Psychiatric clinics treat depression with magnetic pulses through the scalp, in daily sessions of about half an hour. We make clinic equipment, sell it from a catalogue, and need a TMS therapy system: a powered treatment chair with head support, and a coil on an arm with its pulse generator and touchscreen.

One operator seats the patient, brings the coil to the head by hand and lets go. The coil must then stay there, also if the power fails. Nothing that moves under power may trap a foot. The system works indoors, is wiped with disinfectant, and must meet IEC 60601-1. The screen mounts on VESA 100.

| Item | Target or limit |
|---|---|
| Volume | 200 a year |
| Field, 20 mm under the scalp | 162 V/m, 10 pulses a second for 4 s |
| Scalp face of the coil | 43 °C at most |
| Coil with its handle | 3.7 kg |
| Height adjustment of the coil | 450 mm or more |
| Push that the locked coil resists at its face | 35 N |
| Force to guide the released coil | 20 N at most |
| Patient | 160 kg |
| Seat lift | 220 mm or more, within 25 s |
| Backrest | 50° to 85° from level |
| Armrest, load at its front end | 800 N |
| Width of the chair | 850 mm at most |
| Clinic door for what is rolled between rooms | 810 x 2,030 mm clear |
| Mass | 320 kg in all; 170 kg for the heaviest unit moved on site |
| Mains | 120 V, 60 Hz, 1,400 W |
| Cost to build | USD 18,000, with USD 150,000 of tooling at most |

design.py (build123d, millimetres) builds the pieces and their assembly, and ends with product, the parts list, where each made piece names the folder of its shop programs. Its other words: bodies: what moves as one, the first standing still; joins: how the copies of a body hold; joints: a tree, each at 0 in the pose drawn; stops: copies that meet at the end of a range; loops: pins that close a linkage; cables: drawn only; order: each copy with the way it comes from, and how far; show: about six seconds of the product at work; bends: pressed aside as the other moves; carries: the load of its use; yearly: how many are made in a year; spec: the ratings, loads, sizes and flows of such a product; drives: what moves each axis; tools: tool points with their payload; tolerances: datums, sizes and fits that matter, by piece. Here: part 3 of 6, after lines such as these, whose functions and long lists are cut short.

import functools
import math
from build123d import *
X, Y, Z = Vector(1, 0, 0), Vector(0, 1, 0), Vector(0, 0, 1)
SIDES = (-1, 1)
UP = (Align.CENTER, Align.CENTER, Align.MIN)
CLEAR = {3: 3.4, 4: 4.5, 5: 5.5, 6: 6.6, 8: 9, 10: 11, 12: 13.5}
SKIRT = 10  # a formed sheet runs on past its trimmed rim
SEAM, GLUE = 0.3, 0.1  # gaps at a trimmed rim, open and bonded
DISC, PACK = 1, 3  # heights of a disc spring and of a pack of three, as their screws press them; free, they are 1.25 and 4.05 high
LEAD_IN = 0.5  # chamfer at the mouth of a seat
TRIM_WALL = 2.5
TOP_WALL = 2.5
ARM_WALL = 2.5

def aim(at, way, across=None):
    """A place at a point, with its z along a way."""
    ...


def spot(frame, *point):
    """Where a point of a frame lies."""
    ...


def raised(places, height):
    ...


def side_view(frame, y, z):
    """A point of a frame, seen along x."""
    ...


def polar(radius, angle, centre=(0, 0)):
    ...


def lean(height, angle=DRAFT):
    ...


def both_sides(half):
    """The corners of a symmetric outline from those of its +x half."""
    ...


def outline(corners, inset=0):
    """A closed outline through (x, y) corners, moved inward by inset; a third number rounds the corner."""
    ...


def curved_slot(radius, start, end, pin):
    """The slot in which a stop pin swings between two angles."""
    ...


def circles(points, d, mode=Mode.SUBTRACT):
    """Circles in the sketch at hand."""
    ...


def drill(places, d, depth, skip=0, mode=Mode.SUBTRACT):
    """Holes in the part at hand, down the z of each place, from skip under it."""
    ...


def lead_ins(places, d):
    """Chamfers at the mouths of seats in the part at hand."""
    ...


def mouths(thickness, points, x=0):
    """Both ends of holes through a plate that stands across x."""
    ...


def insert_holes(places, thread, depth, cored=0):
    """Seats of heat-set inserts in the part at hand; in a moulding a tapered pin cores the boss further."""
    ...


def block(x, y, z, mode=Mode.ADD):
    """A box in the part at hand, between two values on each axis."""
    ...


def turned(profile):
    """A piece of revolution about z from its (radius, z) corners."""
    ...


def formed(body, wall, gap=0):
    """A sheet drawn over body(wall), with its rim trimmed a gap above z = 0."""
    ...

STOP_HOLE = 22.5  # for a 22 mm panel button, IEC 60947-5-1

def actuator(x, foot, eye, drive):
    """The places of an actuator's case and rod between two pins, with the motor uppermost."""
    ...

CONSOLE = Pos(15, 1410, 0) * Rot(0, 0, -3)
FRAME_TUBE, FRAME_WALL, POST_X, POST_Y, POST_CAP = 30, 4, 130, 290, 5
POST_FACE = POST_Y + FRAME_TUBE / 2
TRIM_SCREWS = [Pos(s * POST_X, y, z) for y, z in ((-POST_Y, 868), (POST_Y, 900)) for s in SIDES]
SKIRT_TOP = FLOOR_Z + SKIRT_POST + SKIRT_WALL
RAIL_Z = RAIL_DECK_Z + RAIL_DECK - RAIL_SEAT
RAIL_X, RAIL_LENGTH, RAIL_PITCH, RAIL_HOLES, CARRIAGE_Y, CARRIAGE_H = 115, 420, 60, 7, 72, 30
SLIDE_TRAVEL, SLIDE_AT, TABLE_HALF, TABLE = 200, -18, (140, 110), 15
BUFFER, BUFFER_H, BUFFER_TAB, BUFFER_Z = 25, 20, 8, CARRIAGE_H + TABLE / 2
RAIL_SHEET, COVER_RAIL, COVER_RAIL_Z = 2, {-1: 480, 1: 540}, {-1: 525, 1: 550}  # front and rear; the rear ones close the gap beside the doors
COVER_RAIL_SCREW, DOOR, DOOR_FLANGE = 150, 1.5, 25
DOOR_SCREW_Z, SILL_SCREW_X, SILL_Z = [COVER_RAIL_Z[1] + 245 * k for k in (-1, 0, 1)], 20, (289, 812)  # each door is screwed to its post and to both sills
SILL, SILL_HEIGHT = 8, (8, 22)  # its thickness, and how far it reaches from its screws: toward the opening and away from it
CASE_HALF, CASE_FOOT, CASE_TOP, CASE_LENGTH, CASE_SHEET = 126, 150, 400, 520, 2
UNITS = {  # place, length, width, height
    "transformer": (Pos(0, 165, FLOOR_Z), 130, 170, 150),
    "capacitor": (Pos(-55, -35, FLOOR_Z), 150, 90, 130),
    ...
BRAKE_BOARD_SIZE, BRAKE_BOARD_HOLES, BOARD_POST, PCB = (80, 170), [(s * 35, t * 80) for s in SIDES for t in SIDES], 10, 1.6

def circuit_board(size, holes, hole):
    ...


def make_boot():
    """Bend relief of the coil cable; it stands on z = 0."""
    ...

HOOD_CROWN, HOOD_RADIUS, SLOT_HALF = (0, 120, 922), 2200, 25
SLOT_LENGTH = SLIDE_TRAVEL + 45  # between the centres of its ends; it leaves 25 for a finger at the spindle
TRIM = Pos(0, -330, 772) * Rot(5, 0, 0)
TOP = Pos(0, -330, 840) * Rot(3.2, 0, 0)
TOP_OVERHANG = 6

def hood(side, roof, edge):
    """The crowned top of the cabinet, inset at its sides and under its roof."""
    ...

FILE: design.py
def trim_body(inset):
    with BuildPart() as body:
        add(hood(inset, TOP_WALL + 2 * GLUE + inset, 10 - inset))
        with Locations(*[p * Pos(0, 0, -inset) for p in TRIM_SCREWS]):  # wells for the screws
            Cone(7 + 0.58 * inset, 7 + 0.58 * inset + lean(30, 30), 30, align=UP, mode=Mode.SUBTRACT)
        fillet(body.edges(Select.NEW).filter_by(GeomType.BSPLINE), 6 - inset)
    return body.part.moved(TRIM.inverse())


def make_top_trim():
    with BuildPart() as trim:
        add(formed(trim_body, TRIM_WALL))
        with BuildSketch(Plane.XY.offset(60)):
            with Locations((0, spot(TRIM.inverse(), 0, 0, HOOD_CROWN[2]).Y)):
                SlotCenterToCenter(SLOT_LENGTH, 2 * SLOT_HALF, rotation=90)
        extrude(amount=100, mode=Mode.SUBTRACT)
        drill([TRIM.inverse() * p for p in TRIM_SCREWS], CLEAR[5], 5, -1)
    return trim.part


def make_slot_seal():
    """Two soft lips under the slot; they part round the spindle and close behind it."""
    roof = HOOD_RADIUS - TOP_WALL - 2 * GLUE - TRIM_WALL
    with BuildPart() as seal:
        with BuildSketch(Plane.XY.offset(HOOD_CROWN[2])):
            SlotCenterToCenter(SLOT_LENGTH, 2 * SLOT_HALF + 30, rotation=90)
            Rectangle(0.2, SLOT_LENGTH + 10, mode=Mode.SUBTRACT)
            circles([(0, SLIDE_AT)], NECK)
        extrude(amount=-40)
        with Locations(Vector(HOOD_CROWN) - Z * HOOD_RADIUS):
            Sphere(roof, rotation=(90, 90, 0), mode=Mode.INTERSECT)
            Sphere(roof - 2, rotation=(90, 90, 0), mode=Mode.SUBTRACT)
    return seal.part


def top_body(inset):
    return hood(inset - TOP_OVERHANG, inset, 12 - inset).moved(TOP.inverse())


def make_top_cover():
    with BuildPart() as cover:
        add(formed(top_body, TOP_WALL))
        with BuildSketch(Plane.XY.offset(-1)):
            add(outline(both_sides([(108, -30), (58, 150, 40), (SLOT_HALF + 2, 185, 40), (SLOT_HALF + 2, 486, SLOT_HALF)])))
        extrude(amount=120, mode=Mode.SUBTRACT)
    return cover.part


FAN, FAN_PITCH, FAN_AT, INLET, INLET_AT = 92, 82.5, (58, 345), (30, 60), (58, 480)
DOOR_EARTH, DOOR_STOP = (92, 420), (58, 780)
DOORS = [aim((0, POST_FACE + RAIL_SHEET + DOOR / 2, 0), -s * Y, s * X) for s in SIDES]
FAN_HOLES = [(FAN_AT[0] + s * FAN_PITCH / 2, FAN_AT[1] + s * FAN_PITCH / 2) for s in SIDES]


DOOR_HOLES = [(POST_X, z) for z in DOOR_SCREW_Z] + [(SILL_SCREW_X, z) for z in SILL_Z]


def rear_door():
    """Its meeting edge is folded inward, toward +z, from sill to sill."""
    t, low, high = DOOR, SILL_Z[0] + SILL_HEIGHT[0] + 1, SILL_Z[1] - SILL_HEIGHT[0] - 1
    with BuildPart() as door:
        with BuildSketch():
            add(outline([(1 + 2 * t, SKIRT_TOP + 3, 4), (146, SKIRT_TOP + 3, 4), (146, 822, 4), (1 + 2 * t, 822, 4)]))
            circles(DOOR_HOLES + FAN_HOLES, CLEAR[4])
            circles([(POST_X, COVER_RAIL_Z[1] + s * COVER_RAIL_SCREW) for s in SIDES], 13)
            with Locations(FAN_AT, (FAN_AT[0], 715)):
                with GridLocations(1, 9, 1, 8):
                    SlotOverall(68, 5, mode=Mode.SUBTRACT)
            with Locations(INLET_AT):
                RectangleRounded(*INLET, 2, mode=Mode.SUBTRACT)
        extrude(amount=t / 2, both=True)
        with BuildSketch(Plane.XZ.offset(-high)):
            add(outline([(8, -t / 2), (8, t / 2), (1 + t, t / 2, t), (1 + t, DOOR_FLANGE - t / 2), (1, DOOR_FLANGE - t / 2), (1, -t / 2, 2 * t)]))
        extrude(amount=high - low)
    return door.part


def make_left_rear_door():
    with BuildPart() as door:
        add(rear_door())
        drill([Pos(*DOOR_STOP, DOOR / 2)], STOP_HOLE, DOOR)
    return door.part


def make_right_rear_door():
    return mirror(rear_door(), Plane.XY)


def make_fan():
    """Its outlet face is z = 0."""
    with BuildPart() as fan:
        with BuildSketch():
            RectangleRounded(FAN, FAN, 5)
            Circle(FAN / 2 - 2, mode=Mode.SUBTRACT)
            Circle(17)
            with PolarLocations(30, 7):
                Rectangle(32, 2, rotation=15)
            circles([(s * FAN_PITCH / 2, t * FAN_PITCH / 2) for s in SIDES for t in SIDES], 4)
        extrude(amount=-25)
    return fan.part


def make_inlet():
    """Snap-in panel unit; its rim bears on z = 0."""
    wide, high = INLET
    with BuildPart() as inlet:
        with BuildSketch():
            RectangleRounded(wide, high, 2)
        extrude(amount=-30)
        block((-wide / 2 - 3, wide / 2 + 3), (-high / 2 - 3, high / 2 + 3), (0, 3))
        block((-12, 12), (-24, -4), (-14, 3), Mode.SUBTRACT)
        block((-10, 10), (6, 22), (3, 7))
        block((-wide / 2 - 0.6, wide / 2 + 0.6), (-12, 12), (-DOOR - 4, -DOOR))  # barbs
        for s in SIDES:
            block((s * (wide / 2 - 2), s * (wide / 2 - 1)), (-13, 13), (-22, -0.5), Mode.SUBTRACT)
    return inlet.part


# ---------------------------------------------------------------- A1 slide and A2 swivel
# The slot in the top runs from front to rear
SLIDE = CONSOLE * Pos(0, SLIDE_AT, 0)
SWIVEL_AT, SWIVEL_RANGE = 13, 90
MAST = SLIDE * Rot(0, 0, SWIVEL_AT)
TABLE_Z = RAIL_Z + CARRIAGE_H
CARRIAGES = [Pos(s * RAIL_X, t * CARRIAGE_Y, RAIL_Z) for s in SIDES for t in SIDES]
RAIL_CLAMP = Pos(RAIL_X, 0, RAIL_Z)
CARRIAGE_HOLES = [(s * 16, t * 18) for s in SIDES for t in SIDES]
TABLE_SCREWS = [p * Pos(*h, CARRIAGE_H + TABLE) for p in (*CARRIAGES, RAIL_CLAMP) for h in CARRIAGE_HOLES]
BEARINGS = {"6205": (25, 33.6, 52, 15), "6004": (20, 27, 42, 12), "6804": (20, 23.8, 32, 7)}  # bore, inner ring, outside, width
BEARING_PRESS, JOURNAL_PRESS = 0.02, 0.012  # of a ring in its aluminium seat, and on its k5 journal
HOUSING_D, HOUSING_Z, HOUSING_PILOT, HOUSING_PCD = 80, (TABLE_Z + TABLE - 3, 850), 3, 66
SPINDLE_BEARINGS = (HOUSING_Z[0], HOUSING_Z[1] - BEARINGS["6205"][3])
HOUSING_BOLTS = [aim((*polar(HOUSING_PCD / 2, a), TABLE_Z + 6.5), -Z) for a in range(45, 360, 90)]
SHUTTER, SHUTTER_SCREWS = 2, [Pos(*polar(HOUSING_PCD / 2, a), HOUSING_Z[1] + 2) for a in (235, 305)]
SHUTTER_Y = (-215, 205)  # its ends stay clear of the trim while a buffer is pressed
STOP_OFFSET = math.degrees(math.asin(8 / (HOUSING_PCD / 2)))
SWIVEL_STOPS = [Pos(*polar(HOUSING_PCD / 2, 90 + s * (SWIVEL_RANGE + STOP_OFFSET)), HOUSING_Z[1] + 18) for s in SIDES]
SWIVEL_FINGER = aim((0, 40, HOUSING_Z[1] + 12), Y)
BRAKE_D, BRAKE_LENGTH, BRAKE_BORE, BRAKE_KEY = 148, 64, 25, 8
BRAKE_HOLES = [polar(66, a) for a in (90, 210, 330)]
SWIVEL_BRAKE = aim((0, 0, TABLE_Z), -Z, -X)
# The five leads that move with the slide roll in one loop between two clips, on the processor and under the swivel brake; 350 lie between the clips, and the slide's ends need 320.
LOOP_CLIPS = [CONSOLE * Pos(0, 40, CASE_TOP + UNITS["computer"][3]), SLIDE * aim((0, 52, TABLE_Z - BRAKE_LENGTH), -Z, -X)]
NECK, SPINDLE_Z, WIRE_WAY = 45, (622, 1020), 12
MAST_D, MAST_WALL, MAST_Z, RING_Z = 60, 3, (975, 1540), 963
HEAD_SEAT, HEAD_SPIGOT, FOOT_SPIGOT = 54.6, 32, 90  # honed into both ends of the mast
CLIP_Z = SPINDLE_BEARINGS[0] - 1.2
COLLAR_AT, COLLAR_D = 45, 74
DISPLAY_LEAD = Rot(0, 0, COLLAR_AT) * aim((0, MAST_D / 2, 1040), Y)
KEY_HEIGHT, KEY_DEPTH, HUB_KEYWAY = 7, 4, 3.3  # DIN 6885 for a shaft of 25
MAST_SCREWS = [Rot(0, 0, COLLAR_AT) * aim((0, COLLAR_D / 2 - 1, z), Y) for z in (987, 1009)]  # they draw collar, mast and ring tight onto the spindle
SPINDLE_KEY = aim((0, 12.5, TABLE_Z - 22), Y, Z)


def rail_section(play):
    return outline(both_sides([(10 + play, 0), (10 + play, 8), (7.3 + play, 10), (7.3 + play, 12), (10 + play, 14), (10 + play, 17.5 + play)]))


def make_rail():
    with BuildPart() as rail:
        with BuildSketch(Plane.XZ):
            add(rail_section(0))
        extrude(amount=RAIL_LENGTH / 2, both=True)
        with Locations((0, 0, 17.5)):
            with GridLocations(1, RAIL_PITCH, 1, RAIL_HOLES):
                CounterBoreHole(3, 4.75, 8.5)
    return rail.part


def make_carriage(length, clamp=False):
    with BuildPart() as carriage:
        block((-22, 22), (-length / 2, length / 2), (4.6, CARRIAGE_H))
        if clamp:
            block((22, 48), (-20, 20), (4.6, CARRIAGE_H - 2))
        with BuildSketch(Plane.XZ):
            add(rail_section(0.05))
        extrude(amount=length, both=True, mode=Mode.SUBTRACT)
        drill([Pos(*h, CARRIAGE_H) for h in CARRIAGE_HOLES], 5, 7)
    return carriage.part


def make_buffer():
    return turned([(0, -18), (3, -18), (3, 0), (BUFFER / 2, 0), (BUFFER / 2, BUFFER_H, 2), (0, BUFFER_H)])


def make_swivel_brake():
    """Coil, springs and plates; it is screwed to the face z = 0."""
    with BuildPart() as brake:
        Cylinder(BRAKE_D / 2, BRAKE_LENGTH, align=UP)
        chamfer(brake.edges().sort_by(Axis.Z)[-1], 1)
        Cylinder(BRAKE_BORE / 2 + 9.5, BRAKE_LENGTH, align=UP, mode=Mode.SUBTRACT)
        drill([Pos(0, 0, 22)], 104, 10)
        drill([aim((*p, 0), -Z) for p in BRAKE_HOLES], 5, 11)
    return brake.part


def make_swivel_brake_rotor():
    with BuildPart() as rotor:
        drill([Pos(0, 0, 36)], BRAKE_BORE + 18, 34, mode=Mode.ADD)
        drill([Pos(0, 0, 22)], 103, 10, mode=Mode.ADD)
        drill([Pos(0, 0, BRAKE_LENGTH)], BRAKE_BORE, BRAKE_LENGTH)
        block((-BRAKE_KEY / 2, BRAKE_KEY / 2), (0, BRAKE_BORE / 2 + HUB_KEYWAY), (0, BRAKE_LENGTH), Mode.SUBTRACT)
    return rotor.part


def make_key(width, length):
    """DIN 6885 A key along x; the shaft's skin is z = 0."""
    with BuildPart() as key:
        with BuildSketch(Plane.XY.offset(-KEY_DEPTH)):
            SlotOverall(length, width)
        extrude(amount=KEY_HEIGHT)
    return key.part


def make_slide_table():
    top = TABLE_Z + TABLE
    with BuildPart() as table:
        with BuildSketch(Plane.XY.offset(TABLE_Z)):
            RectangleRounded(2 * TABLE_HALF[0], 2 * TABLE_HALF[1], 12)
            Circle(22, mode=Mode.SUBTRACT)
            circles(BRAKE_HOLES, CLEAR[5])
        extrude(amount=TABLE)
        drill([Pos(0, 0, top)], HOUSING_D + 0.06, HOUSING_PILOT)
        drill(TABLE_SCREWS, CLEAR[5], TABLE)
        drill(HOUSING_BOLTS, CLEAR[6], TABLE)
        drill(HOUSING_BOLTS, 11, 7, -7)
    return table.part


def make_bearing_housing():
    (low, high), r, bore = HOUSING_Z, HOUSING_D / 2, (BEARINGS["6205"][2] - BEARING_PRESS) / 2
    with BuildPart() as housing:
        add(turned([(bore + 0.5, low), (r - 0.5, low), (r, low + 0.5), (r, high - 0.5), (r - 0.5, high), (bore + 0.5, high), (bore, high - 0.5), (bore, low + 0.5)]))
        drill(HOUSING_BOLTS, 6, 24)
        drill(SHUTTER_SCREWS, 5, 18)
        drill(SWIVEL_STOPS, 8, 40)
    return housing.part


def make_bearing_spacer():
    low, high = SPINDLE_BEARINGS[0] + BEARINGS["6205"][3], SPINDLE_BEARINGS[1]
    return turned([(22.5, low), (25.4, low), (25.9, low + 0.5), (25.9, high - 0.5), (25.4, high), (22.5, high)])


def make_shutter():
    with BuildPart() as shutter:
        with BuildSketch(Plane.XY.offset(HOUSING_Z[1])):
            with Locations((0, sum(SHUTTER_Y) / 2)):
                RectangleRounded(90, SHUTTER_Y[1] - SHUTTER_Y[0], 12)
            Circle(NECK / 2 + 1, mode=Mode.SUBTRACT)
        extrude(amount=SHUTTER)
        drill(SHUTTER_SCREWS, CLEAR[5], SHUTTER)
        drill(SWIVEL_STOPS, 8.6, 30)
    return shutter.part


def make_spindle():
    (low, high), seat = SPINDLE_Z, HOUSING_Z[1]
    stub, r = ((BEARINGS["6205"][0] + fit) / 2 for fit in (-0.02, JOURNAL_PRESS))  # the brake's hub and the lower bearing slide on; only the upper seat is a press fit
    with BuildPart() as spindle:
        add(turned([(WIRE_WAY / 2, low), (12, low), (stub, low + 0.5), (stub, CLIP_Z - 0.1), (11.95, CLIP_Z - 0.1), (11.95, CLIP_Z + 1.2), (stub, CLIP_Z + 1.2), (stub, SPINDLE_BEARINGS[1] - 1), (r, SPINDLE_BEARINGS[1]), (r, seat), (16, seat),
                    (16, seat + 3), (NECK / 2, seat + 3), (NECK / 2, RING_Z), (19.985, RING_Z), (19.985, high - 1), (19, high), (WIRE_WAY / 2, high)]))
        with Locations(SPINDLE_KEY):
            add(make_key(BRAKE_KEY, 25), mode=Mode.SUBTRACT)
        drill([SWIVEL_FINGER], 8, 40)
        drill(MAST_SCREWS, 8, COLLAR_D / 2 - 1)
    return spindle.part


def make_mast_ring():
    r, high = HEAD_SEAT / 2 - 0.025, MAST_Z[0] + FOOT_SPIGOT
    with BuildPart() as ring:
        add(turned([(20, RING_Z + LEAD_IN), (20 + LEAD_IN, RING_Z), (37, RING_Z), (38, RING_Z + 1), (38, MAST_Z[0]), (r, MAST_Z[0]), (r, high - 1), (r - 1, high), (20, high)]))
        drill(MAST_SCREWS, CLEAR[8], 20)
        drill([DISPLAY_LEAD], 12, 15)
    return ring.part


HEAD_SCREWS = [aim((0, s * MAST_D / 2, MAST_Z[1] - 16), s * Y) for s in SIDES]


def make_mast():
    with BuildPart() as mast:
        with BuildSketch(Plane.XY.offset(MAST_Z[0])):
            Circle(MAST_D / 2)
            Circle(MAST_D / 2 - MAST_WALL, mode=Mode.SUBTRACT)
        extrude(amount=MAST_Z[1] - MAST_Z[0])
        drill([Pos(0, 0, MAST_Z[1])], HEAD_SEAT, HEAD_SPIGOT + 2)
        drill([aim((0, 0, MAST_Z[0]), -Z)], HEAD_SEAT, FOOT_SPIGOT + 2)
        drill(HEAD_SCREWS, CLEAR[5], 6, -1)
        drill(MAST_SCREWS, CLEAR[8], 15)
        drill([DISPLAY_LEAD], 12, 10, -1)
    return mast.part


# ---------------------------------------------------------------- A3 balance arm and A4 tip
PITCH_Z, PITCH_AT, PITCH_RANGE, ARM_LENGTH = 1618, 29, 35, 445
TIP_RANGE = (-85, 35)  # from square under the arm
YOKE = MAST * Pos(0, 0, PITCH_Z)
ARM = YOKE * Rot(-PITCH_AT, 0, 0)
HANGER = Pos(0, -ARM_LENGTH, 0) * Rot(PITCH_AT, 0, 0)
TIP = ARM * HANGER
YOKE_HALF, BEAM_X, BEAM, SHAFT = 23.5, -22.5, 15, 22
YOKES = {  # bearing, cheek, its radius, its foot (half width, z), screws into the block, stop pin, its radius, its swing to each side
    "pitch": ("6004", 13.5, 45, (18, -75), [(s * 10, -57) for s in SIDES], 8, 28, PITCH_RANGE),
    "tip": ("6804", 9, 41, (18, -60), [(s * 11, -51.5) for s in SIDES], 6, 22, (TIP_RANGE[1] - TIP_RANGE[0]) / 2),
}
ARM_STOPS = {"pitch": (0, -YOKES["pitch"][6]), "tip": polar(YOKES["tip"][6], 90 + sum(TIP_RANGE) / 2, (-ARM_LENGTH, 0))}
STOP_SLOT, STOP_MIDDLE = {"pitch": 10.5, "tip": 7.5}, {"pitch": 270, "tip": 90}
CHEEK_DOWEL = (5, 20)  # clocks each cheek on its block
DOWEL_HOLES = {"pitch": [(s * 10, -67) for s in SIDES], "tip": [(0, YOKES["tip"][4][0][1])]}  # the mast's pair carries the torque of the pitch brake
CHEEK_BOSS, CHEEK_BOSS_Z, CHEEK_RELIEF = 42, 7, 2  # outside this boss a mast cheek is set back from the rim of the arm's shell
# The brakes of A3 and A4 are rod locks of 2000 N that lie along the beam, each from a stud on it to a pin in the yoke
# At their shortest levers, 26 and 13, they hold 52 and 26 N m.
LOCK_D, LOCK_LENGTH, LOCK_ROD, LOCK_EYE, LOCK_PIN, LOCK_X = 32, 100, 10, (20, 12), 10, 15
LOCKS = {  # stud on the beam, pin in the cheek, closed length, stroke
    "pitch": ((215, 10), (0, 34), 190, 50),
    "tip": ((-160, 14), polar(31, -55), 252, 65),
}
STUD_SEAT = 14
STRUT_D, STRUT_ROD, STRUT_EYE, STRUT_TUBE, STRUT_CLOSED, STRUT_STROKE = 15, 6, (18, 8), 95, 125, 60
STRUT_X, STRUT_STUD = 1, (-288, 0)
CAP_SCREW = polar(33, 30)
WEIGHT_AT, WEIGHT_D, WEIGHT, WEIGHTS = (298, 39), 132, 10, (3, 6)  # they balance the arm with the wrist tilted for treatment
WEIGHT_HOLES = [polar(32, a, WEIGHT_AT) for a in (0, 180, 90, 270)]
SHELL_POSTS = [(-325, 12, 32.5), (-130, 8, 32.5), (200, 50, 52.5)]  # y, z and the half width inside the screws' wells
ARM_PROFILE = [(-507, 62, 60), (-405, 62, 250), (-200, 37, 700), (-10, 58, 450), (112, 52, 150), (250, 122, 110), (385, 122, 78), (385, -44, 78), (110, -38, 300), (0, -58, 220), (-130, -30, 450), (-325, -25, 150), (-405, -62, 90), (-507, -62, 60)]
ARM_WIDTHS, ARM_FACET, FACET_SLOPE = [(-520, 42), (-250, 39), (400, 76)], [(-520, 49), (-250, 38.5), (400, 91)], 6
SPOT_FACE = 0.5
ARM_SHELLS = [aim((0, 0, 0), s * X, s * Y) for s in SIDES]
CHEEKS = raised(ARM_SHELLS, YOKE_HALF)
YOKE_FRAMES = {"pitch": YOKE, "tip": TIP}
LOCK_PINS = {name: YOKE_FRAMES[name] * Pos(LOCK_X, *pin) for name, (_, pin, *_) in LOCKS.items()}
LOCK_PLACES = {name: [ARM * place for place in actuator(LOCK_X, stud, side_view(ARM.inverse() * LOCK_PINS[name], 0, 0), {"closed": closed})] for name, (stud, _, closed, _) in LOCKS.items()}
LOCK_STUDS = [ARM * aim((BEAM_X + BEAM, *stud), X, Y) for stud, *_ in LOCKS.values()]
STUD_GROOVE = LOCK_X + LOCK_EYE[1] / 2 - BEAM_X - BEAM + 0.2
STRUT_PIN = TIP * Pos(STRUT_X, *LOCKS["tip"][1])
STRUT_PLACES = [ARM * place for place in actuator(STRUT_X, STRUT_STUD, side_view(ARM.inverse() * STRUT_PIN, 0, 0), {"closed": STRUT_CLOSED})]
STRUT_STUD_AT, STRUT_GROOVE = ARM * aim((BEAM_X + BEAM, *STRUT_STUD), X, Y), STRUT_X + STRUT_EYE[1] / 2 - BEAM_X - BEAM + 0.2


def lock_eye(z, size=LOCK_EYE):
    """An eye on the part at hand."""
    eye = [aim((size[1] / 2, 0, z), X)]
    drill(eye, *size, mode=Mode.ADD)
    drill(eye, LOCK_PIN + 0.06, size[1])


def make_gas_spring():
    """The rod comes out toward +z."""
    r, bore, top = STRUT_D / 2, STRUT_ROD / 2 + 0.05, 14 + STRUT_TUBE
    with BuildPart() as tube:
        add(turned([(0, 7), (3.5, 7), (3.5, 14), (r, 14, 2), (r, top, 2), (bore, top), (bore, 16), (0, 16)]))
        lock_eye(0, STRUT_EYE)
    return tube.part


def make_gas_spring_rod():
    with BuildPart() as rod:
        drill([Pos(0, 0, STRUT_CLOSED - 7)], STRUT_ROD, STRUT_CLOSED - 24, mode=Mode.ADD)
        lock_eye(STRUT_CLOSED, STRUT_EYE)
    return rod.part


def make_rod_lock():
    """Wrap springs grip the rod until a solenoid opens them; the rod comes out toward +z."""
    with BuildPart() as lock:
        add(turned([(0, 7), (5.5, 7), (5.5, 14), (LOCK_D / 2, 14, 2), (LOCK_D / 2, 14 + LOCK_LENGTH, 2), (LOCK_ROD / 2 + 0.05, 14 + LOCK_LENGTH), (LOCK_ROD / 2 + 0.05, 16), (0, 16)]))
        lock_eye(0)
    return lock.part


def make_lock_rod(name):
    closed = LOCKS[name][2]
    with BuildPart() as rod:
        drill([Pos(0, 0, closed - 7)], LOCK_ROD, closed - 24, mode=Mode.ADD)
        lock_eye(closed)
    return rod.part


def beam_stud(groove, eye):
    """Pressed into the beam up to its collar, z = 0; the groove takes a DIN 6799 clip."""
    r, seat, collar = LOCK_PIN / 2, STUD_SEAT / 2 + 0.02, groove - eye - 0.3
    return turned([(0, 1 - BEAM), (seat - LEAD_IN, 1 - BEAM), (seat, 2 - BEAM), (seat, 0), (10, 0), (10, collar), (r, collar), (r, groove), (r - 1, groove), (r - 1, groove + 1.1), (r, groove + 1.1),
                   (r, groove + 3.5), (r - LEAD_IN, groove + 4), (0, groove + 4)])


def make_brake_stud():
    return beam_stud(STUD_GROOVE, LOCK_EYE[1])


def make_spring_stud():
    return beam_stud(STRUT_GROOVE, STRUT_EYE[1])


def yoke_cheek(name):
    """Its inner face is z = 0; the bearing lies against the lip outside."""
    bearing, thick, radius, (half, foot), screws, pin, stop, swing = YOKES[name]
    outside, width = BEARINGS[bearing][2:]
    with BuildPart() as cheek:
        with BuildSketch():
            Circle(radius)
            add(outline(both_sides([(half, foot, 3), (half, -radius - 6, 8), polar(radius, -40)])))
            Circle(outside / 2 - 3, mode=Mode.SUBTRACT)
            if name == "tip":
                circles([(s * CAP_SCREW[0], CAP_SCREW[1]) for s in SIDES], 4)
            circles({(s * LOCKS[name][1][0], LOCKS[name][1][1]) for s in SIDES}, LOCK_PIN)
            circles(DOWEL_HOLES[name], CHEEK_DOWEL[0])
        extrude(amount=thick)
        drill([aim((0, 0, 0), -Z)], outside - BEARING_PRESS, width)
        lead_ins([aim((0, 0, 0), -Z)], outside - BEARING_PRESS)
        with BuildSketch():  # its floor keeps the stop pin in the beam
            add(curved_slot(stop, STOP_MIDDLE[name] - swing, STOP_MIDDLE[name] + swing, pin))
        extrude(amount=STOP_SLOT[name], mode=Mode.SUBTRACT)
        with Locations(*[(*p, thick) for p in screws]):
            CounterBoreHole(CLEAR[5] / 2, 4.5, thick - 4)
        if name == "pitch":
            with BuildSketch(Plane.XY.offset(thick)):
                Circle(-2 * foot)
                circles([(0, CHEEK_BOSS_Z)], 2 * CHEEK_BOSS)
            extrude(amount=-CHEEK_RELIEF, mode=Mode.SUBTRACT)
    return cheek.part


def make_mast_cheek():
    return yoke_cheek("pitch")


def make_tip_cheek():
    return yoke_cheek("tip")


def cheek_screws(name):
    return [place * Pos(*p, 4) for place in CHEEKS for p in YOKES[name][4]]


def cheek_dowels(name):
    return [place * Pos(*p, 9) for place in CHEEKS for p in DOWEL_HOLES[name]]


HEAD_TOP, LEAD_SLOT = -50, 18


def make_mast_head():
    """Built about the pitch axis."""
    seat, r = MAST_Z[1] - PITCH_Z, HEAD_SEAT / 2 - 0.05
    with BuildPart() as head:
        add(turned([(7, seat - HEAD_SPIGOT), (r - 1, seat - HEAD_SPIGOT), (r, seat - HEAD_SPIGOT + 1), (r, seat), (MAST_D / 2, seat), (MAST_D / 2, HEAD_TOP - 1), (MAST_D / 2 - 1, HEAD_TOP), (7, HEAD_TOP)]))
        for s in SIDES:
            block((s * YOKE_HALF, s * 40), (-40, 40), (YOKES["pitch"][3][1], 0), Mode.SUBTRACT)
        block((-3.5, 3.5), (-40, 40), (HEAD_TOP - LEAD_SLOT, 0), Mode.SUBTRACT)  # the brakes' leads come out here
        drill(cheek_screws("pitch"), 5, 19)
        drill(cheek_dowels("pitch"), CHEEK_DOWEL[0], CHEEK_DOWEL[1] + 2)
        drill([Pos(0, 0, -PITCH_Z) * p for p in HEAD_SCREWS], 5, 18)
    return head.part

def pivot_shaft(name):
    """Along x: a journal at each end, a collar behind the beam, and a press seat for it."""
    bore, *_, width = BEARINGS[YOKES[name][0]]
    end, r, journal = YOKE_HALF + width, SHAFT / 2, (bore + JOURNAL_PRESS) / 2
    with BuildPart() as shaft:
        with BuildSketch():
            add(outline([(-end, 0), (-end, 9.5), (0.5 - end, journal), (-YOKE_HALF, journal), (-YOKE_HALF, r + 0.9), (BEAM_X, r + 0.9), (BEAM_X, r + 0.02), (BEAM_X + BEAM, r + 0.02), (BEAM_X + BEAM + 2, r - 0.01),
                         (YOKE_HALF - 0.4, r - 0.01), (YOKE_HALF, r - 0.4), (YOKE_HALF, journal), (end - 0.5, journal), (end, 9.5), (end, 0)]))
        revolve(axis=Axis.X)
    return shaft.part


def make_pitch_shaft():
    return pivot_shaft("pitch")


def make_tip_shaft():
    return pivot_shaft("tip")


def make_beam():
    with BuildPart() as beam:
        with BuildSketch(Plane.YZ.offset(BEAM_X)):
            add(outline([(-ARM_LENGTH, 22), (-380, 22, 100), (-330, 32, 200), (-200, 28, 500), (-30, 36), (120, 36, 100), (260, 86, 40), (345, 86, 30), (345, -8, 30), (150, -20, 200), (30, -20), (-200, -16, 500), (-ARM_LENGTH, -12)]))
            Circle(38)
            circles([(-ARM_LENGTH, 0)], 62, Mode.ADD)
            circles([(0, 0), (-ARM_LENGTH, 0)], SHAFT)
            circles([STRUT_STUD, *[stud for stud, *_ in LOCKS.values()]], STUD_SEAT)
            for name, at in ARM_STOPS.items():
                circles([at], YOKES[name][5])
            circles(WEIGHT_HOLES, 8)
            circles([p[:2] for p in SHELL_POSTS], 4)
        extrude(amount=BEAM)
        lead_ins(mouths(BEAM, [(0, 0), (-ARM_LENGTH, 0)], BEAM_X + BEAM / 2)[::2], SHAFT)
    return beam.part


def make_counterweight():
    with BuildPart() as weight:
        with BuildSketch(Plane.YZ):
            circles([WEIGHT_AT], WEIGHT_D, Mode.ADD)
            circles(WEIGHT_HOLES, CLEAR[8])
        extrude(amount=WEIGHT)
    return weight.part


def arm_side(widths, inset, slope=0):
    """All that lies outside a side of the arm, which is an arc in plan."""
    plan = [(y, half - inset) for y, half in widths]
    with BuildSketch(Plane((0, 200, lean(200, slope)), x_dir=X, z_dir=-Y)) as sketch:
        with BuildLine():
            ThreePointArc(*plan)
            Polyline(plan[2], (plan[2][0], 150), (plan[0][0], 150), plan[0])
        make_face()
    return Solid.extrude(sketch.sketch.face(), (0, -400, -lean(400, slope)))


def arm_body(inset):
    """One side of the arm, drawn along z: slim at the neck, wide at the tail, with a long facet underneath."""
    below = SKIRT + bool(inset)
    with BuildPart() as body:
        for z in (-below, 80):
            with BuildSketch(Plane.XY.offset(z)):
                add(outline(ARM_PROFILE, inset + lean(z)))
        loft(ruled=True)
        add(arm_side(ARM_WIDTHS, inset), mode=Mode.SUBTRACT)
        fillet(body.faces().sort_by(Axis.Z)[-1].edges(), 18 - inset)
        add(arm_side(ARM_FACET, inset, FACET_SLOPE), mode=Mode.SUBTRACT)
        with Locations(*[(y, z, half + ARM_WALL - inset) for y, z, half in SHELL_POSTS]):  # wells for the screws
            floor = 6.5 + lean(inset, 17.5)
            add(turned([(0, 0), (floor, 0, 3 + inset), (floor + lean(12, 55), 12), (0, 12)]), mode=Mode.SUBTRACT)
    return body.part


@functools.cache
def make_left_arm_shell():
    with BuildPart() as shell:
        add(formed(arm_body, ARM_WALL, SEAM))
        with BuildSketch(Plane.XY.offset(-1)):
            nose = [(-120, 100), (-4, 100), (14, 0, 200), (12, -40, 12), (54, -45, 8), (66, -110), (-120, -110)]
            add(outline([(*side_view(HANGER, *c[:2]), *c[2:]) for c in nose]))
            add(outline([(-100, -80), (-84, -30, 10), (0, -40, 100), (84, -32, 10), (100, -80)]))
        extrude(amount=100, mode=Mode.SUBTRACT)
        seats = [Pos(y, z, half + ARM_WALL - SPOT_FACE) for y, z, half in SHELL_POSTS]
        drill(seats, CLEAR[4], ARM_WALL)
        drill(seats, 9, 2, -2)
    return shell.part


def make_right_arm_shell():
    return mirror(make_left_arm_shell(), Plane.YZ)


def make_tip_block():
    half, foot = YOKES["tip"][3]
    with BuildPart() as base:
        block((-YOKE_HALF, YOKE_HALF), (-half, half), (foot, -43))
        drill(cheek_screws("tip"), 5, 19)
        drill(cheek_dowels("tip"), CHEEK_DOWEL[0], CHEEK_DOWEL[1] + 2)
        drill([Pos(0, 0, -43)], 8, 20)
        drill([Pos(0, YAW_STOP, -43)], 5, 20)
    return base.part


CAP_RADIUS, CAP_HALF, CAP_WALL = 56, 35, 2.5
CAP_SCREWS = [aim((s * (CAP_HALF - 1), *CAP_SCREW), s * X) for s in SIDES]


def make_tip_cap():
    with BuildPart() as cap:
        Cylinder(CAP_RADIUS, 2 * CAP_HALF, rotation=(0, 90, 0))
        fillet(cap.edges().filter_by(GeomType.CIRCLE), 12)
        inner = CAP_HALF - CAP_WALL
        add(turned([(0, -inner), (CAP_RADIUS - CAP_WALL, -inner, 9.5), (CAP_RADIUS - CAP_WALL, inner, 9.5), (0, inner)]), rotation=(0, 90, 0), mode=Mode.SUBTRACT)
        with BuildSketch(Plane.YZ):  # open to the rear and underneath
            add(outline([(0, 0), (0, 80), (80, 80), (80, -80), (-30, -80), (-22, -30)]))
        extrude(amount=inner, both=True, mode=Mode.SUBTRACT)
        with BuildSketch(Plane.YZ.offset(BEAM_X - 2)):  # the beam swings up into this gap
            add(outline([(0, 0), (0, 80), polar(80, 116)]))
        extrude(amount=BEAM + 4, mode=Mode.SUBTRACT)
        drill(CAP_SCREWS, CLEAR[4], CAP_WALL)
        drill(CAP_SCREWS, 8, 2, -2)
    return cap.part


# ---------------------------------------------------------------- wrist and coil
YAW_AT, YAW_RANGE, YAW_STOP = -10, 90, 9.5
YAW_HUB_D, YAW_HUB, YAW_WASHER = 28, 14, 1  # a bronze hub under the tip block is the thrust face, and the drum that the yaw knob locks on with 7 N m
WRIST = TIP * Rot(0, 0, YAW_AT)
HALO_Z, HALO_RADIUS, HALO_BAR, HALO_AT, HALO_RANGE, SHOE = -280, 165, 15, 35, (-62, 28), 12
RELIEF, SPRING_SEAT = 4.5, 21
HALO = WRIST * Pos(0, 0, HALO_Z) * Rot(0, HALO_AT, 0)
TIP_FOOT, YAW_SHOULDER = YOKES["tip"][3][1], 30
HALO_BLOCK_Y, HALO_BLOCK_TOP, YAW_SEAT = (-16, 23), TIP_FOOT - 0.5, TIP_FOOT - YAW_SHOULDER + PACK + YAW_WASHER
YAW_KNOB = aim((0, YAW_HUB_D / 2, TIP_FOOT - 8), Y)
HALO_COVER_SCREWS = [aim((s * 22, HALO_BLOCK_Y[1] - 22, -75), Y) for s in SIDES]
TRACK_PLAY, LINER = 0.2, 0.5  # sliding strips on both curved faces of the track
KEEPER, KEEPER_TOP, KEEPER_Y = 8, -88, -(HALO_BAR + TRACK_PLAY) / 2  # a plate closes the track and takes the knob's push
KEEPER_SCREWS = [aim((s * x, KEEPER_Y - KEEPER, z), -Y) for s in SIDES for x, z in ((22, -98), (18, -132))]
HALO_KNOB = aim((0, HALO_BAR / 2, HALO_Z + HALO_RADIUS), Y)
BARREL_D, BARREL_X, BARREL_SEAT, BARREL_SCREW = 42, (-192, -125), 17, -170
SPIGOT_D, SPIGOT_X, SPIGOT_FLANGE, GROOVE_X, ROLL_RANGE, ROLL_STOP = 20, (-155, -86), 6, -146, 45, 17.5
ROLL_FLAT = round(polar(ROLL_STOP, ROLL_RANGE)[0] - 2.1, 1)  # on the flange; the stop pin meets it
NOSE_SCREWS = [aim((x, s * 13, 0), s * Y) for x in (-110, -96) for s in SIDES]
COIL_ROWS = [(-119, 20, 20), (-95, 25, 24), (-60, 37, 32), (-10, 43, 35), (45, 36, 30), (90, 23, 21), (130, 17, 17), (166, 16, 16)]  # x, half depth, half height
COIL_WALL, POD_X, POD_HALF, PAD_Z = 2.5, -8, 42, 36
FACE_Z, WING = -43, (64, -62)  # where the pod's two slanted faces meet, and where each ends
FACE_SLOPE = math.degrees(math.atan2(FACE_Z - WING[1], WING[0]))
# The core is a stack of varnished laminations. Its poles follow the scalp face, 3 under the skin, and five turns lie close round each: 17.5 uH.
# At 1700 V that is 2.9 kA, 2.1 T in the legs and 197 V/m at 20 mm under the scalp; an average motor threshold is 135 V/m, and the treatment dose 162, at 1.8 T.
LAMINATION, VARNISH, LAMINATIONS = 0.35, 0.01, 168
CORE_X, CORE_WINDOW, CORE_BEND, POLE_SET = (14, 54), -19, 5, 3.1
CORE_HALF, CORE_LEG = (LAMINATIONS * (LAMINATION + VARNISH) - VARNISH) / 2, CORE_X[1] - CORE_X[0]
WINDING, WINDING_H, WINDING_SET = 6, 16, 5  # thickness, height, and how far it stands over the pole
GRIP, BOOT_NECK, BOOT_COLLAR, BOOT_SQUEEZE = 12, 18, (24, 4), 0.5  # the halves are screwed shut on the boot's neck and squeeze it onto the cable
GRIP_SCREWS = [aim((140, 5, s * 10.5), Y) for s in SIDES]
GRIP_INSERTS = raised(GRIP_SCREWS, -5)


def pole_z(x):
    """The height of the pole faces, at a distance from the pod's middle."""
    return FACE_Z + POLE_SET - lean(abs(x), FACE_SLOPE)


CORE_CORNERS = both_sides([(CORE_X[0], CORE_WINDOW, CORE_BEND), (CORE_X[0], pole_z(CORE_X[0]), 1), (CORE_X[1], pole_z(CORE_X[1]), 2), (CORE_X[1], CORE_WINDOW + CORE_LEG, CORE_LEG + CORE_BEND)])
COIL_BOARD_SIZE, COIL_BOARD_HOLES, COIL_KEYS = (72, 42), [(s * 28, 0) for s in SIDES], [(-15, 8), (0, 8), (15, 8), (-15, -8)]
COIL_PORTS, KEYPAD = {"cable": (20, -5), "sensors": (-15, 0)}, (104, 70)
COIL_PORT = (20, 0)  # the leads pass this hole, and the resin is poured through it
SEATED_SWITCH = aim((BARREL_X[1], 0, 15), -X)  # the barrel's face holds it shut, so that the brakes set as the coil leaves
RESIN_Z, SHEET = -17, 0.9
LEAD_D, LEAD_Y = 5.5, CORE_HALF + WINDING / 2
THERMISTORS = [Pos(POD_X, s * 34, FACE_Z + 0.1) for s in SIDES]  # just behind the scalp face, between the windings
CUT_OUT, CUT_OUT_SIZE, CUT_OUT_LEAD = Pos(POD_X, 0, FACE_Z - 0.05), (4, 16), (4.5, 34)  # it needs no chip to end the pulses
SHEET_CONTACT, CONTACT_SIZE, SHEET_TAIL = aim((POD_X + 36, POD_HALF, -12), Y, X), (12, 6, 5), 18  # in the pod's rear side, under a pocket for the sheet's tail
WINDING_ENDS = [Pos(POD_X + x, y, pole_z(x) + WINDING_SET + WINDING_H) for x, y in ((CORE_X[1] + WINDING / 2, 0), (26, -LEAD_Y), (-26, -LEAD_Y), (-44, -LEAD_Y))]
LEAD_BENDS = (34, -17, 17, 30)  # radii in which the leads leave these ends, toward the cable or away from it
COIL_PAD = Pos(POD_X, 0, PAD_Z)
COIL_BOARD, COIL_PAD_H = Pos(0, 0, 5), 19
KEYPAD_WALL, KEYPAD_POST, KEY_D, KEY_WEB = 2, 8, 11, 1
KEY_MAT = Pos(0, 0, COIL_PAD_H - KEYPAD_WALL - KEY_WEB)
KEYPAD_POSTS = [COIL_BOARD * aim((*p, PCB), -Z) for p in COIL_BOARD_HOLES]
CORE_PLACES = [Pos(POD_X, LAMINATION - CORE_HALF + k * (LAMINATION + VARNISH), 0) * Rot(90, 0, 0) for k in range(LAMINATIONS)]
WINDING_PLACES = [Pos(POD_X, 0, 0) * Rot(0, 0, turn) for turn in (180, 0)]
HANDLE_KEYS = [Rot(turn, 0, 0) * Pos(88, 0, 24) * Rot(0, 9, 0) for turn in (0, 180)]


def halo_point(radius, angle):
    return polar(radius, angle, (0, HALO_Z))


def halo_track(play):
    with BuildSketch() as sketch:
        circles([(0, HALO_Z)], 2 * HALO_RADIUS + HALO_BAR + play, Mode.ADD)
        circles([(0, HALO_Z)], 2 * HALO_RADIUS - HALO_BAR - play)
    return sketch.sketch


def shoe_outline():
    return outline(both_sides([(30, HALO_BLOCK_TOP, 4), (*halo_point(HALO_RADIUS + 22, 90 - SHOE), 10), (*halo_point(HALO_RADIUS - 24, 90 - SHOE), 4)]))


def make_yaw_hub():
    """It hangs under z = 0; the stop pin keys it to the tip block."""
    r = YAW_HUB_D / 2
    with BuildPart() as hub:
        add(turned([(5.1, 0), (r, 0), (r, LEAD_IN - YAW_HUB), (r - LEAD_IN, -YAW_HUB), (5.1, -YAW_HUB)]))
        drill([Pos(0, YAW_STOP, 0)], 5, YAW_HUB)
    return hub.part


def make_halo_block():
    front, rear = HALO_BLOCK_Y
    with BuildPart() as shoe:
        with BuildSketch(Plane.XZ.offset(-rear)):
            add(shoe_outline())
        extrude(amount=rear - front)
        block((-50, 50), (front, KEEPER_Y), (HALO_Z, KEEPER_TOP + 0.5), Mode.SUBTRACT)
        with BuildSketch(Plane.XZ.offset(KEEPER_Y)):
            add(halo_track(TRACK_PLAY + 2 * LINER))
        extrude(amount=40, mode=Mode.SUBTRACT)
        drill(KEEPER_SCREWS, 5, 24)
        drill([Pos(0, 0, TIP_FOOT)], 10, YAW_SHOULDER)
        drill([Pos(0, 0, TIP_FOOT)], YAW_HUB_D + 0.1, YAW_HUB)
        lead_ins([Pos(0, 0, HALO_BLOCK_TOP)], YAW_HUB_D + 0.1)
        drill([Pos(0, 0, YAW_SEAT)], SPRING_SEAT, 80)
        drill([YAW_KNOB], 6, 22, -20)
        with BuildSketch(Plane.XY.offset(TIP_FOOT - YAW_HUB)):
            add(curved_slot(YAW_STOP, 90 - YAW_RANGE, 90 + YAW_RANGE, 5))
        extrude(amount=-5, mode=Mode.SUBTRACT)
        drill(HALO_COVER_SCREWS, CLEAR[5], 30)
        drill(HALO_COVER_SCREWS, 9, 23, -23)
        drill([HALO_KNOB], 6, 20, -20)
    return shoe.part


def make_halo_keeper():
    with BuildPart() as keeper:
        with BuildSketch(Plane.XZ.offset(-KEEPER_Y)):
            add(shoe_outline())
            split(bisect_by=Plane.XZ.offset(-KEEPER_TOP), keep=Keep.TOP)
            with Locations((0, KEEPER_TOP)):  # way for the yaw screw and its springs
                Circle(SPRING_SEAT / 2 + 1, mode=Mode.SUBTRACT)
        extrude(amount=KEEPER)
        with Locations(*KEEPER_SCREWS):
            CounterSinkHole(CLEAR[5] / 2, 5.6, counter_sink_angle=90)
    return keeper.part


def make_halo_liner(side):
    """On the track's outer (1) or inner (-1) face."""
    with BuildPart() as liner:
        with BuildSketch(Plane.XZ):
            with Locations((0, HALO_Z)):
                face = HALO_RADIUS + side * (HALO_BAR + TRACK_PLAY) / 2
                Circle(max(face, face + side * LINER))
                Circle(min(face, face + side * LINER), mode=Mode.SUBTRACT)
            add(shoe_outline(), mode=Mode.INTERSECT)
        extrude(amount=HALO_BAR / 2, both=True)
    return liner.part


def make_halo_cover():
    front = HALO_BLOCK_Y[0]
    with BuildPart() as cover:
        with BuildSketch(Plane.XZ.offset(-front)):
            add(outline(both_sides([(41, HALO_BLOCK_TOP - 3, 11), (38, -112, 80), (20, -160, 24)])))
        extrude(amount=14)
        fillet(cover.faces().sort_by(Axis.Y)[0].edges(), 9)
        with Locations((0, front - 14 - 87.5, -104)):  # dish
            Sphere(90, mode=Mode.SUBTRACT)
        insert_holes(HALO_COVER_SCREWS, 5, 28)
        with BuildSketch(Plane.XZ.offset(-front)):  # cored from behind
            add(outline(both_sides([(33, -84, 4), (32, -112, 70), (16, -154, 18)])))
        extrude(amount=8, mode=Mode.SUBTRACT)
    return cover.part


def make_halo_ring():
    near, far = (90 + HALO_AT + turn + s * SHOE for s, turn in zip(SIDES, HALO_RANGE))
    inner, outer = HALO_RADIUS - HALO_BAR / 2, HALO_RADIUS + HALO_BAR / 2
    with BuildPart() as ring:
        with BuildSketch(Plane.XZ):
            with BuildLine():
                CenterArc((0, 0), inner, near, far - near)
                CenterArc((0, 0), outer, near, far - near)
                Polyline(polar(inner, far), polar(inner - 6, far), (BARREL_SCREW + 18, BARREL_SEAT), (BARREL_SCREW - 10, BARREL_SEAT), polar(outer + 6, far), polar(outer, far))
                Polyline(polar(inner, near), polar(inner - 6, near), polar(inner - 6, near - 5), polar(outer + 6, near - 5), polar(outer + 6, near), polar(outer, near))
            make_face()
            circles([polar(r, angle) for r in (inner, outer) for angle in (near, far)], RELIEF)  # reliefs at the stops
        extrude(amount=HALO_BAR / 2, both=True)
        drill([aim((BARREL_SCREW, 0, BARREL_SEAT), -Z)], 6, 18)
    return ring.part


BARREL_BOLT = aim((BARREL_SCREW, 0, BARREL_SEAT - 28), -Z)
RELEASE_PIN = aim((GROOVE_X, BARREL_D / 2, 0), Y)
DRAG_SCREW = aim((-134, 0, SPIGOT_D / 2), Z)


def make_coil_barrel():
    (far, near), r = BARREL_X, BARREL_D / 2
    with BuildPart() as barrel:
        with BuildSketch():
            add(outline([(far, 0), (far, r - 3), (far + 3, r), (near - 0.5, r), (near, r - 0.5), (near, SPIGOT_D / 2 + LEAD_IN), (near - LEAD_IN, SPIGOT_D / 2),
                         (SPIGOT_X[0] - 2, SPIGOT_D / 2), (SPIGOT_X[0] - 2, 0)]))
        revolve(axis=Axis.X)
        with BuildSketch(Plane.XY.offset(BARREL_SEAT)):  # seat of the ring's foot
            with Locations((far, 0)):
                RectangleRounded(2 * (BARREL_SCREW + 26 - far), HALO_BAR + 0.2, 4)
        extrude(amount=r, mode=Mode.SUBTRACT)
        drill([BARREL_BOLT], CLEAR[6], 30)
        drill([BARREL_BOLT], 11, 12, -12)
        drill([RELEASE_PIN], 8, 14, -1)
        drill([DRAG_SCREW], 5, 14, -12)
        drill([aim((near, 0, -ROLL_STOP), X)], 4, 10)
    return barrel.part


def make_release_pin():
    return turned([(0, -12.8), (2, -12.8), (2, -10), (4, -10), (4, 0), (6, 0), (6, 6), (3, 6), (3, 9), (9, 12), (9, 20, 3), (0, 20)])


def make_thumb_screw(thread, length):
    """Its tip is the origin."""
    return turned([(0, 0), (thread / 2, 0), (thread / 2, length), (1.6 * thread, length), (1.6 * thread, length + 6, 1), (0, length + 6)])


def make_coil_spigot():
    (far, near), r, face = SPIGOT_X, SPIGOT_D / 2 - 0.02, BARREL_X[1]
    with BuildPart() as spigot:
        with BuildSketch():
            add(outline([(far, 0), (far, r - 1), (far + 1, r), (GROOVE_X - 2.1, r), (GROOVE_X - 2.1, 8), (GROOVE_X + 2.1, 8), (GROOVE_X + 2.1, r), (face, r), (face, 20), (face + SPIGOT_FLANGE, 20),
                         (face + SPIGOT_FLANGE, r), (near - 1, r), (near, r - 1), (near, 0)]))
        revolve(axis=Axis.X)
        block((far, near), (-20, 20), (-21, -ROLL_FLAT), Mode.SUBTRACT)
        drill(NOSE_SCREWS[::2], 4, 30)
        drill([SEATED_SWITCH], 5, SPIGOT_FLANGE)
    return spigot.part


@functools.cache
def pod_body(inset):
    """Its two slanted faces meet the scalp."""
    with BuildPart() as pod:
        with BuildSketch(Plane.XZ):
            with Locations((POD_X, 0)):
                add(outline(both_sides([(0, FACE_Z, 60), (*WING, 10), (WING[0], -5, 30), (44, PAD_Z, 14)]), inset))
        extrude(amount=POD_HALF - inset, both=True)
        fillet(pod.faces().filter_by(Axis.Y).edges(), 7 - inset)
    return pod.part


@functools.cache
def coil_body(inset):
    """Handle and pod."""
    with BuildPart() as body:
        for x, deep, high in COIL_ROWS:
            with BuildSketch(Plane.YZ.offset(x)):
                Ellipse(high - inset, deep - inset, rotation=90)
        loft()
        add(pod_body(inset))
    return body.part


@functools.cache
def coil_shell():
    """What both halves have, on the front one."""
    with BuildPart() as shell:
        add(coil_body(0))
        for key in HANDLE_KEYS:
            with BuildSketch(Plane(key)):
                SlotOverall(60, 22)
            extrude(amount=-8)
        with BuildSketch(Plane(COIL_PAD)):  # seat of the keypad
            SlotOverall(KEYPAD[0] + 1, KEYPAD[1] - 0.4)
        extrude(amount=-16)
        add(coil_body(COIL_WALL), mode=Mode.SUBTRACT)
        drill([aim((COIL_ROWS[0][0], 0, 0), -X)], 37, 34, mode=Mode.ADD)  # seat of the spigot
        drill([aim((COIL_ROWS[0][0], 0, 0), -X)], SPIGOT_D, 34)
        drill([aim((COIL_ROWS[-1][0], 0, 0), X)], 29, GRIP, mode=Mode.ADD)  # grip of the cable
        drill([aim((COIL_ROWS[-1][0], 0, 0), X)], BOOT_NECK - 2 * BOOT_SQUEEZE, GRIP)
        with BuildPart(mode=Mode.PRIVATE) as bosses:
            drill(GRIP_INSERTS, 9, 20, mode=Mode.ADD)
            add(coil_body(COIL_WALL / 2), mode=Mode.INTERSECT)
        add(bosses.part)
        drill([aim((POD_X, 1 - POD_HALF, 11), -Y)], 14, POD_HALF - 1 - CORE_HALF, mode=Mode.ADD)  # bears on the core
        drill(NOSE_SCREWS, CLEAR[4], 5)
        drill(NOSE_SCREWS, 8, 20, -20)
        drill([COIL_PAD * Pos(*COIL_PORT, 1)], 10, 8)
        drill([SEATED_SWITCH], CLEAR[5], 42)
        drill([key * Pos(-18, 0, 0) for key in HANDLE_KEYS], 4, 9)
        split(bisect_by=Plane.XZ, keep=Keep.TOP)
    return shell.part


def make_front_coil_shell():
    with BuildPart() as shell:
        add(coil_shell())
        insert_holes(GRIP_INSERTS, 3, 7)
    return shell.part


def make_rear_coil_shell():
    wide, high, _ = CONTACT_SIZE
    with BuildPart() as shell:
        add(mirror(coil_shell(), Plane.XZ, mode=Mode.PRIVATE))
        drill(GRIP_SCREWS, CLEAR[3], 6)
        drill(GRIP_SCREWS, 6.2, 15, -15)
        with BuildSketch(Plane(SHEET_CONTACT).offset(-1)):  # pocket that keeps the sheet's tail on the contacts
            RectangleRounded(SHEET_TAIL + 6, 12, 2)
        extrude(amount=SHEET + 3)
        with BuildSketch(Plane(SHEET_CONTACT)):
            with Locations((0, 2.7)):
                Rectangle(SHEET_TAIL + 0.6, 14)
        extrude(amount=SHEET + 0.1, mode=Mode.SUBTRACT)
        with BuildSketch(Plane(SHEET_CONTACT)):
            Rectangle(wide + 2 * GLUE, high + 2 * GLUE)
        extrude(amount=-COIL_WALL - 1, mode=Mode.SUBTRACT)
    return shell.part


def make_sheet_contact():
    """The sheet's tail presses both pins down to z = 0, by half of their stroke; a flange lies inside the wall."""
    wide, high, deep = CONTACT_SIZE
    with BuildPart() as contact:
        block((-wide / 2, wide / 2), (-high / 2, high / 2), (-deep, -0.3))
        block((-wide / 2 - 2, wide / 2 + 2), (-high / 2 - 1.5, high / 2 + 1.5), (-COIL_WALL - 1.5, -COIL_WALL))
        drill([Pos(s * 2.5, 0, 0) for s in SIDES], 1.5, 1, mode=Mode.ADD)
    return contact.part


def make_coil_boot():
    """The bend relief with a neck and a collar, which the halves of the handle shut in."""
    r, (collar, thick) = BOOT_NECK / 2, BOOT_COLLAR
    with BuildPart() as boot:
        add(make_boot())
        add(turned([(7, 0), (r, 0), (r, -GRIP), (collar / 2, -GRIP), (collar / 2, -GRIP - thick), (7, -GRIP - thick)]))
    return boot.part


def make_core_lamination():
    with BuildPart() as lamination:
        with BuildSketch():
            add(outline(CORE_CORNERS))
        extrude(amount=LAMINATION)
    return lamination.part


@functools.cache
def make_winding():
    """Five turns of litz wire round a leg of the core, slanted like its pole; they are drawn as one band."""
    with BuildPart() as winding:
        with BuildSketch():
            with Locations((sum(CORE_X) / 2, 0)):
                RectangleRounded(CORE_LEG + 2 * WINDING, 2 * (CORE_HALF + WINDING), WINDING)
                Rectangle(CORE_LEG, 2 * CORE_HALF, mode=Mode.SUBTRACT)
        extrude(amount=WING[1])
        for rise, keep in ((WINDING_SET, Keep.TOP), (WINDING_SET + WINDING_H, Keep.BOTTOM)):
            split(bisect_by=Plane(Pos(0, 0, pole_z(0) + rise) * Rot(0, FACE_SLOPE, 0)), keep=keep)
    return winding.part


def make_cut_out():
    """It lies on z = 0, along y."""
    d, length = CUT_OUT_SIZE
    with BuildPart() as switch:
        with Locations((0, 0, d / 2)):
            Cylinder(d / 2, length, rotation=(90, 0, 0))
    return switch.part


def make_thermistor():
    with BuildPart() as bead:
        Cylinder(1.5, 6, align=UP)
    return bead.part


def make_potting():
    """Resin round the windings and the core's legs; 5 mm of it lie between the copper and the scalp face's wall."""
    with BuildPart() as resin:
        add(pod_body(COIL_WALL))
        split(bisect_by=Plane.XY.offset(RESIN_Z), keep=Keep.BOTTOM)
        with BuildSketch(Plane.XZ):
            with Locations((POD_X, 0)):
                add(outline(CORE_CORNERS))
        extrude(amount=CORE_HALF, both=True, mode=Mode.SUBTRACT)
        for place in WINDING_PLACES:
            add(make_winding().moved(place), mode=Mode.SUBTRACT)
        for end, bend in zip(WINDING_ENDS, LEAD_BENDS):
            with BuildLine(Plane(end * Rot(90, 0, 0))) as way:
                CenterArc((bend, 0), abs(bend), *((110, 80) if bend > 0 else (-10, 80)))
            with BuildSketch(Plane(way.line @ 0, z_dir=way.line % 0)):
                Circle(LEAD_D / 2)
            sweep(path=way.line, mode=Mode.SUBTRACT)
        drill(raised(THERMISTORS, 6), 3, 6)
        with BuildSketch(Plane.YZ.offset(POD_X)):  # the front thermistor's lead passes the core's window, so that all sensor leads rise behind the core
            add(outline([(-35, FACE_Z + 5), (-32, FACE_Z + 5), (-27, FACE_Z + 11), (27, FACE_Z + 11), (32, FACE_Z + 5), (35, FACE_Z + 5), (35, 0), (31.5, 0), (31.5, FACE_Z + 23), (23, FACE_Z + 15), (-35, FACE_Z + 15)]))
        extrude(amount=1, both=True, mode=Mode.SUBTRACT)
        add(make_cut_out().moved(CUT_OUT), mode=Mode.SUBTRACT)
        with BuildSketch(Plane.XY.offset(FACE_Z + 1)):  # the cut-out's lead
            add(outline([(POD_X - 1.5, 7), (POD_X + 7, 7), (POD_X + 7, CUT_OUT_LEAD[1] - 3), (POD_X - 1.5, CUT_OUT_LEAD[1] - 3)]))
        extrude(amount=5, mode=Mode.SUBTRACT)
        with BuildSketch(Plane.XY.offset(FACE_Z + 1)):
            with Locations((POD_X + CUT_OUT_LEAD[0], CUT_OUT_LEAD[1] - 1.5)):
                Rectangle(2.5, 4)
        extrude(amount=30, mode=Mode.SUBTRACT)
        add(make_sheet_contact().moved(SHEET_CONTACT), mode=Mode.SUBTRACT)
    return resin.part


def make_sensing_sheet():
    """Single-use contact sensor on the scalp face; its tail is pushed up into the pocket, and its two pads lie on the spring pins."""
    x, _, z = SHEET_CONTACT.position
    with BuildPart() as sheet:
        block((POD_X - 50, POD_X + 50), (-34, 34), (-70, FACE_Z + 3))
        block((x - SHEET_TAIL / 2, x + SHEET_TAIL / 2), (30, 50), (-70, z + 4))
        add(pod_body(-SHEET), mode=Mode.INTERSECT)
        add(pod_body(0), mode=Mode.SUBTRACT)
    return sheet.part


def make_seated_switch():
    """Its plunger is pressed flush with z = 0."""
    return turned([(0, 0), (1, 0), (1, -0.5), (2.5, -0.5), (2.5, -18), (0, -18)])


def make_coil_keypad():
    with BuildPart() as pad:
        with BuildSketch():
            SlotOverall(*KEYPAD)
        extrude(amount=COIL_PAD_H)
        fillet(pad.edges().group_by(Axis.Z)[-1], 10)
        offset(amount=-KEYPAD_WALL, openings=pad.faces().sort_by(Axis.Z)[0])
        drill(KEYPAD_POSTS, KEYPAD_POST, COIL_PAD_H - 8, mode=Mode.ADD)
        insert_holes(KEYPAD_POSTS, 3, 9)
        drill([Pos(*p, COIL_PAD_H) for p in COIL_KEYS], KEY_D + 0.6, KEYPAD_WALL)
    return pad.part


def make_key_mat():
    """Four keys on a soft web; the web's underside is z = 0, and each plunger ends just over its switch."""
    with BuildPart() as mat:
        with BuildSketch():
            RectangleRounded(70, 32, 10)
            circles(COIL_BOARD_HOLES, KEYPAD_POST - 0.1)  # stretched over the posts
        extrude(amount=KEY_WEB)
        with Locations(*COIL_KEYS):
            add(turned([(0, -4), (2, -4), (2.3, 0), (KEY_D / 2, 0), (KEY_D / 2, KEY_WEB), (KEY_D / 2 - 0.3, 5, 1), (0, 5)]))
    return mat.part


def make_coil_board():
    return circuit_board(COIL_BOARD_SIZE, COIL_BOARD_HOLES, 3.2)


def make_handle_key():
    with BuildPart() as key:
        with BuildSketch():
            SlotOverall(58, 20)
        extrude(amount=2.5)
        fillet(key.edges().group_by(Axis.Z)[-1], 1.5)
    return key.part


# ---------------------------------------------------------------- display
COLLAR = MAST * Rot(0, 0, COLLAR_AT)
COLLAR_TOP, GUSSET, ELBOW_R, ELBOW_Z, ELBOW_HUB = 1075, 20, 115, 1045, 30
SWING_AT, SWING_RANGE, SWING_STOP = 6, (-150, 30), 15
# The elbow turns in two flanged bushes on a steel pin in a welded boss. A lean of 100 N on the display's handle is 59 N m: 150 MPa in the pin, 16 in the bushes.
ELBOW_BOSS, ELBOW_BUSH, BUSH_FLANGE, ELBOW_WASHER = (42, 32), 12, (24, 1), (10.5, 30, 2.5)
ELBOW_FACE = ELBOW_HUB + BUSH_FLANGE[1]
ELBOW_TOP = ELBOW_FACE + ELBOW_WASHER[2] + PACK
ELBOW = COLLAR * Pos(ELBOW_R, 0, ELBOW_Z)
DISPLAY_ARM = ELBOW * Rot(0, 0, SWING_AT)
DISPLAY_REACH, POST_D, POST_Z, POST_SPIGOT = 308, 28, (86, 322), 16
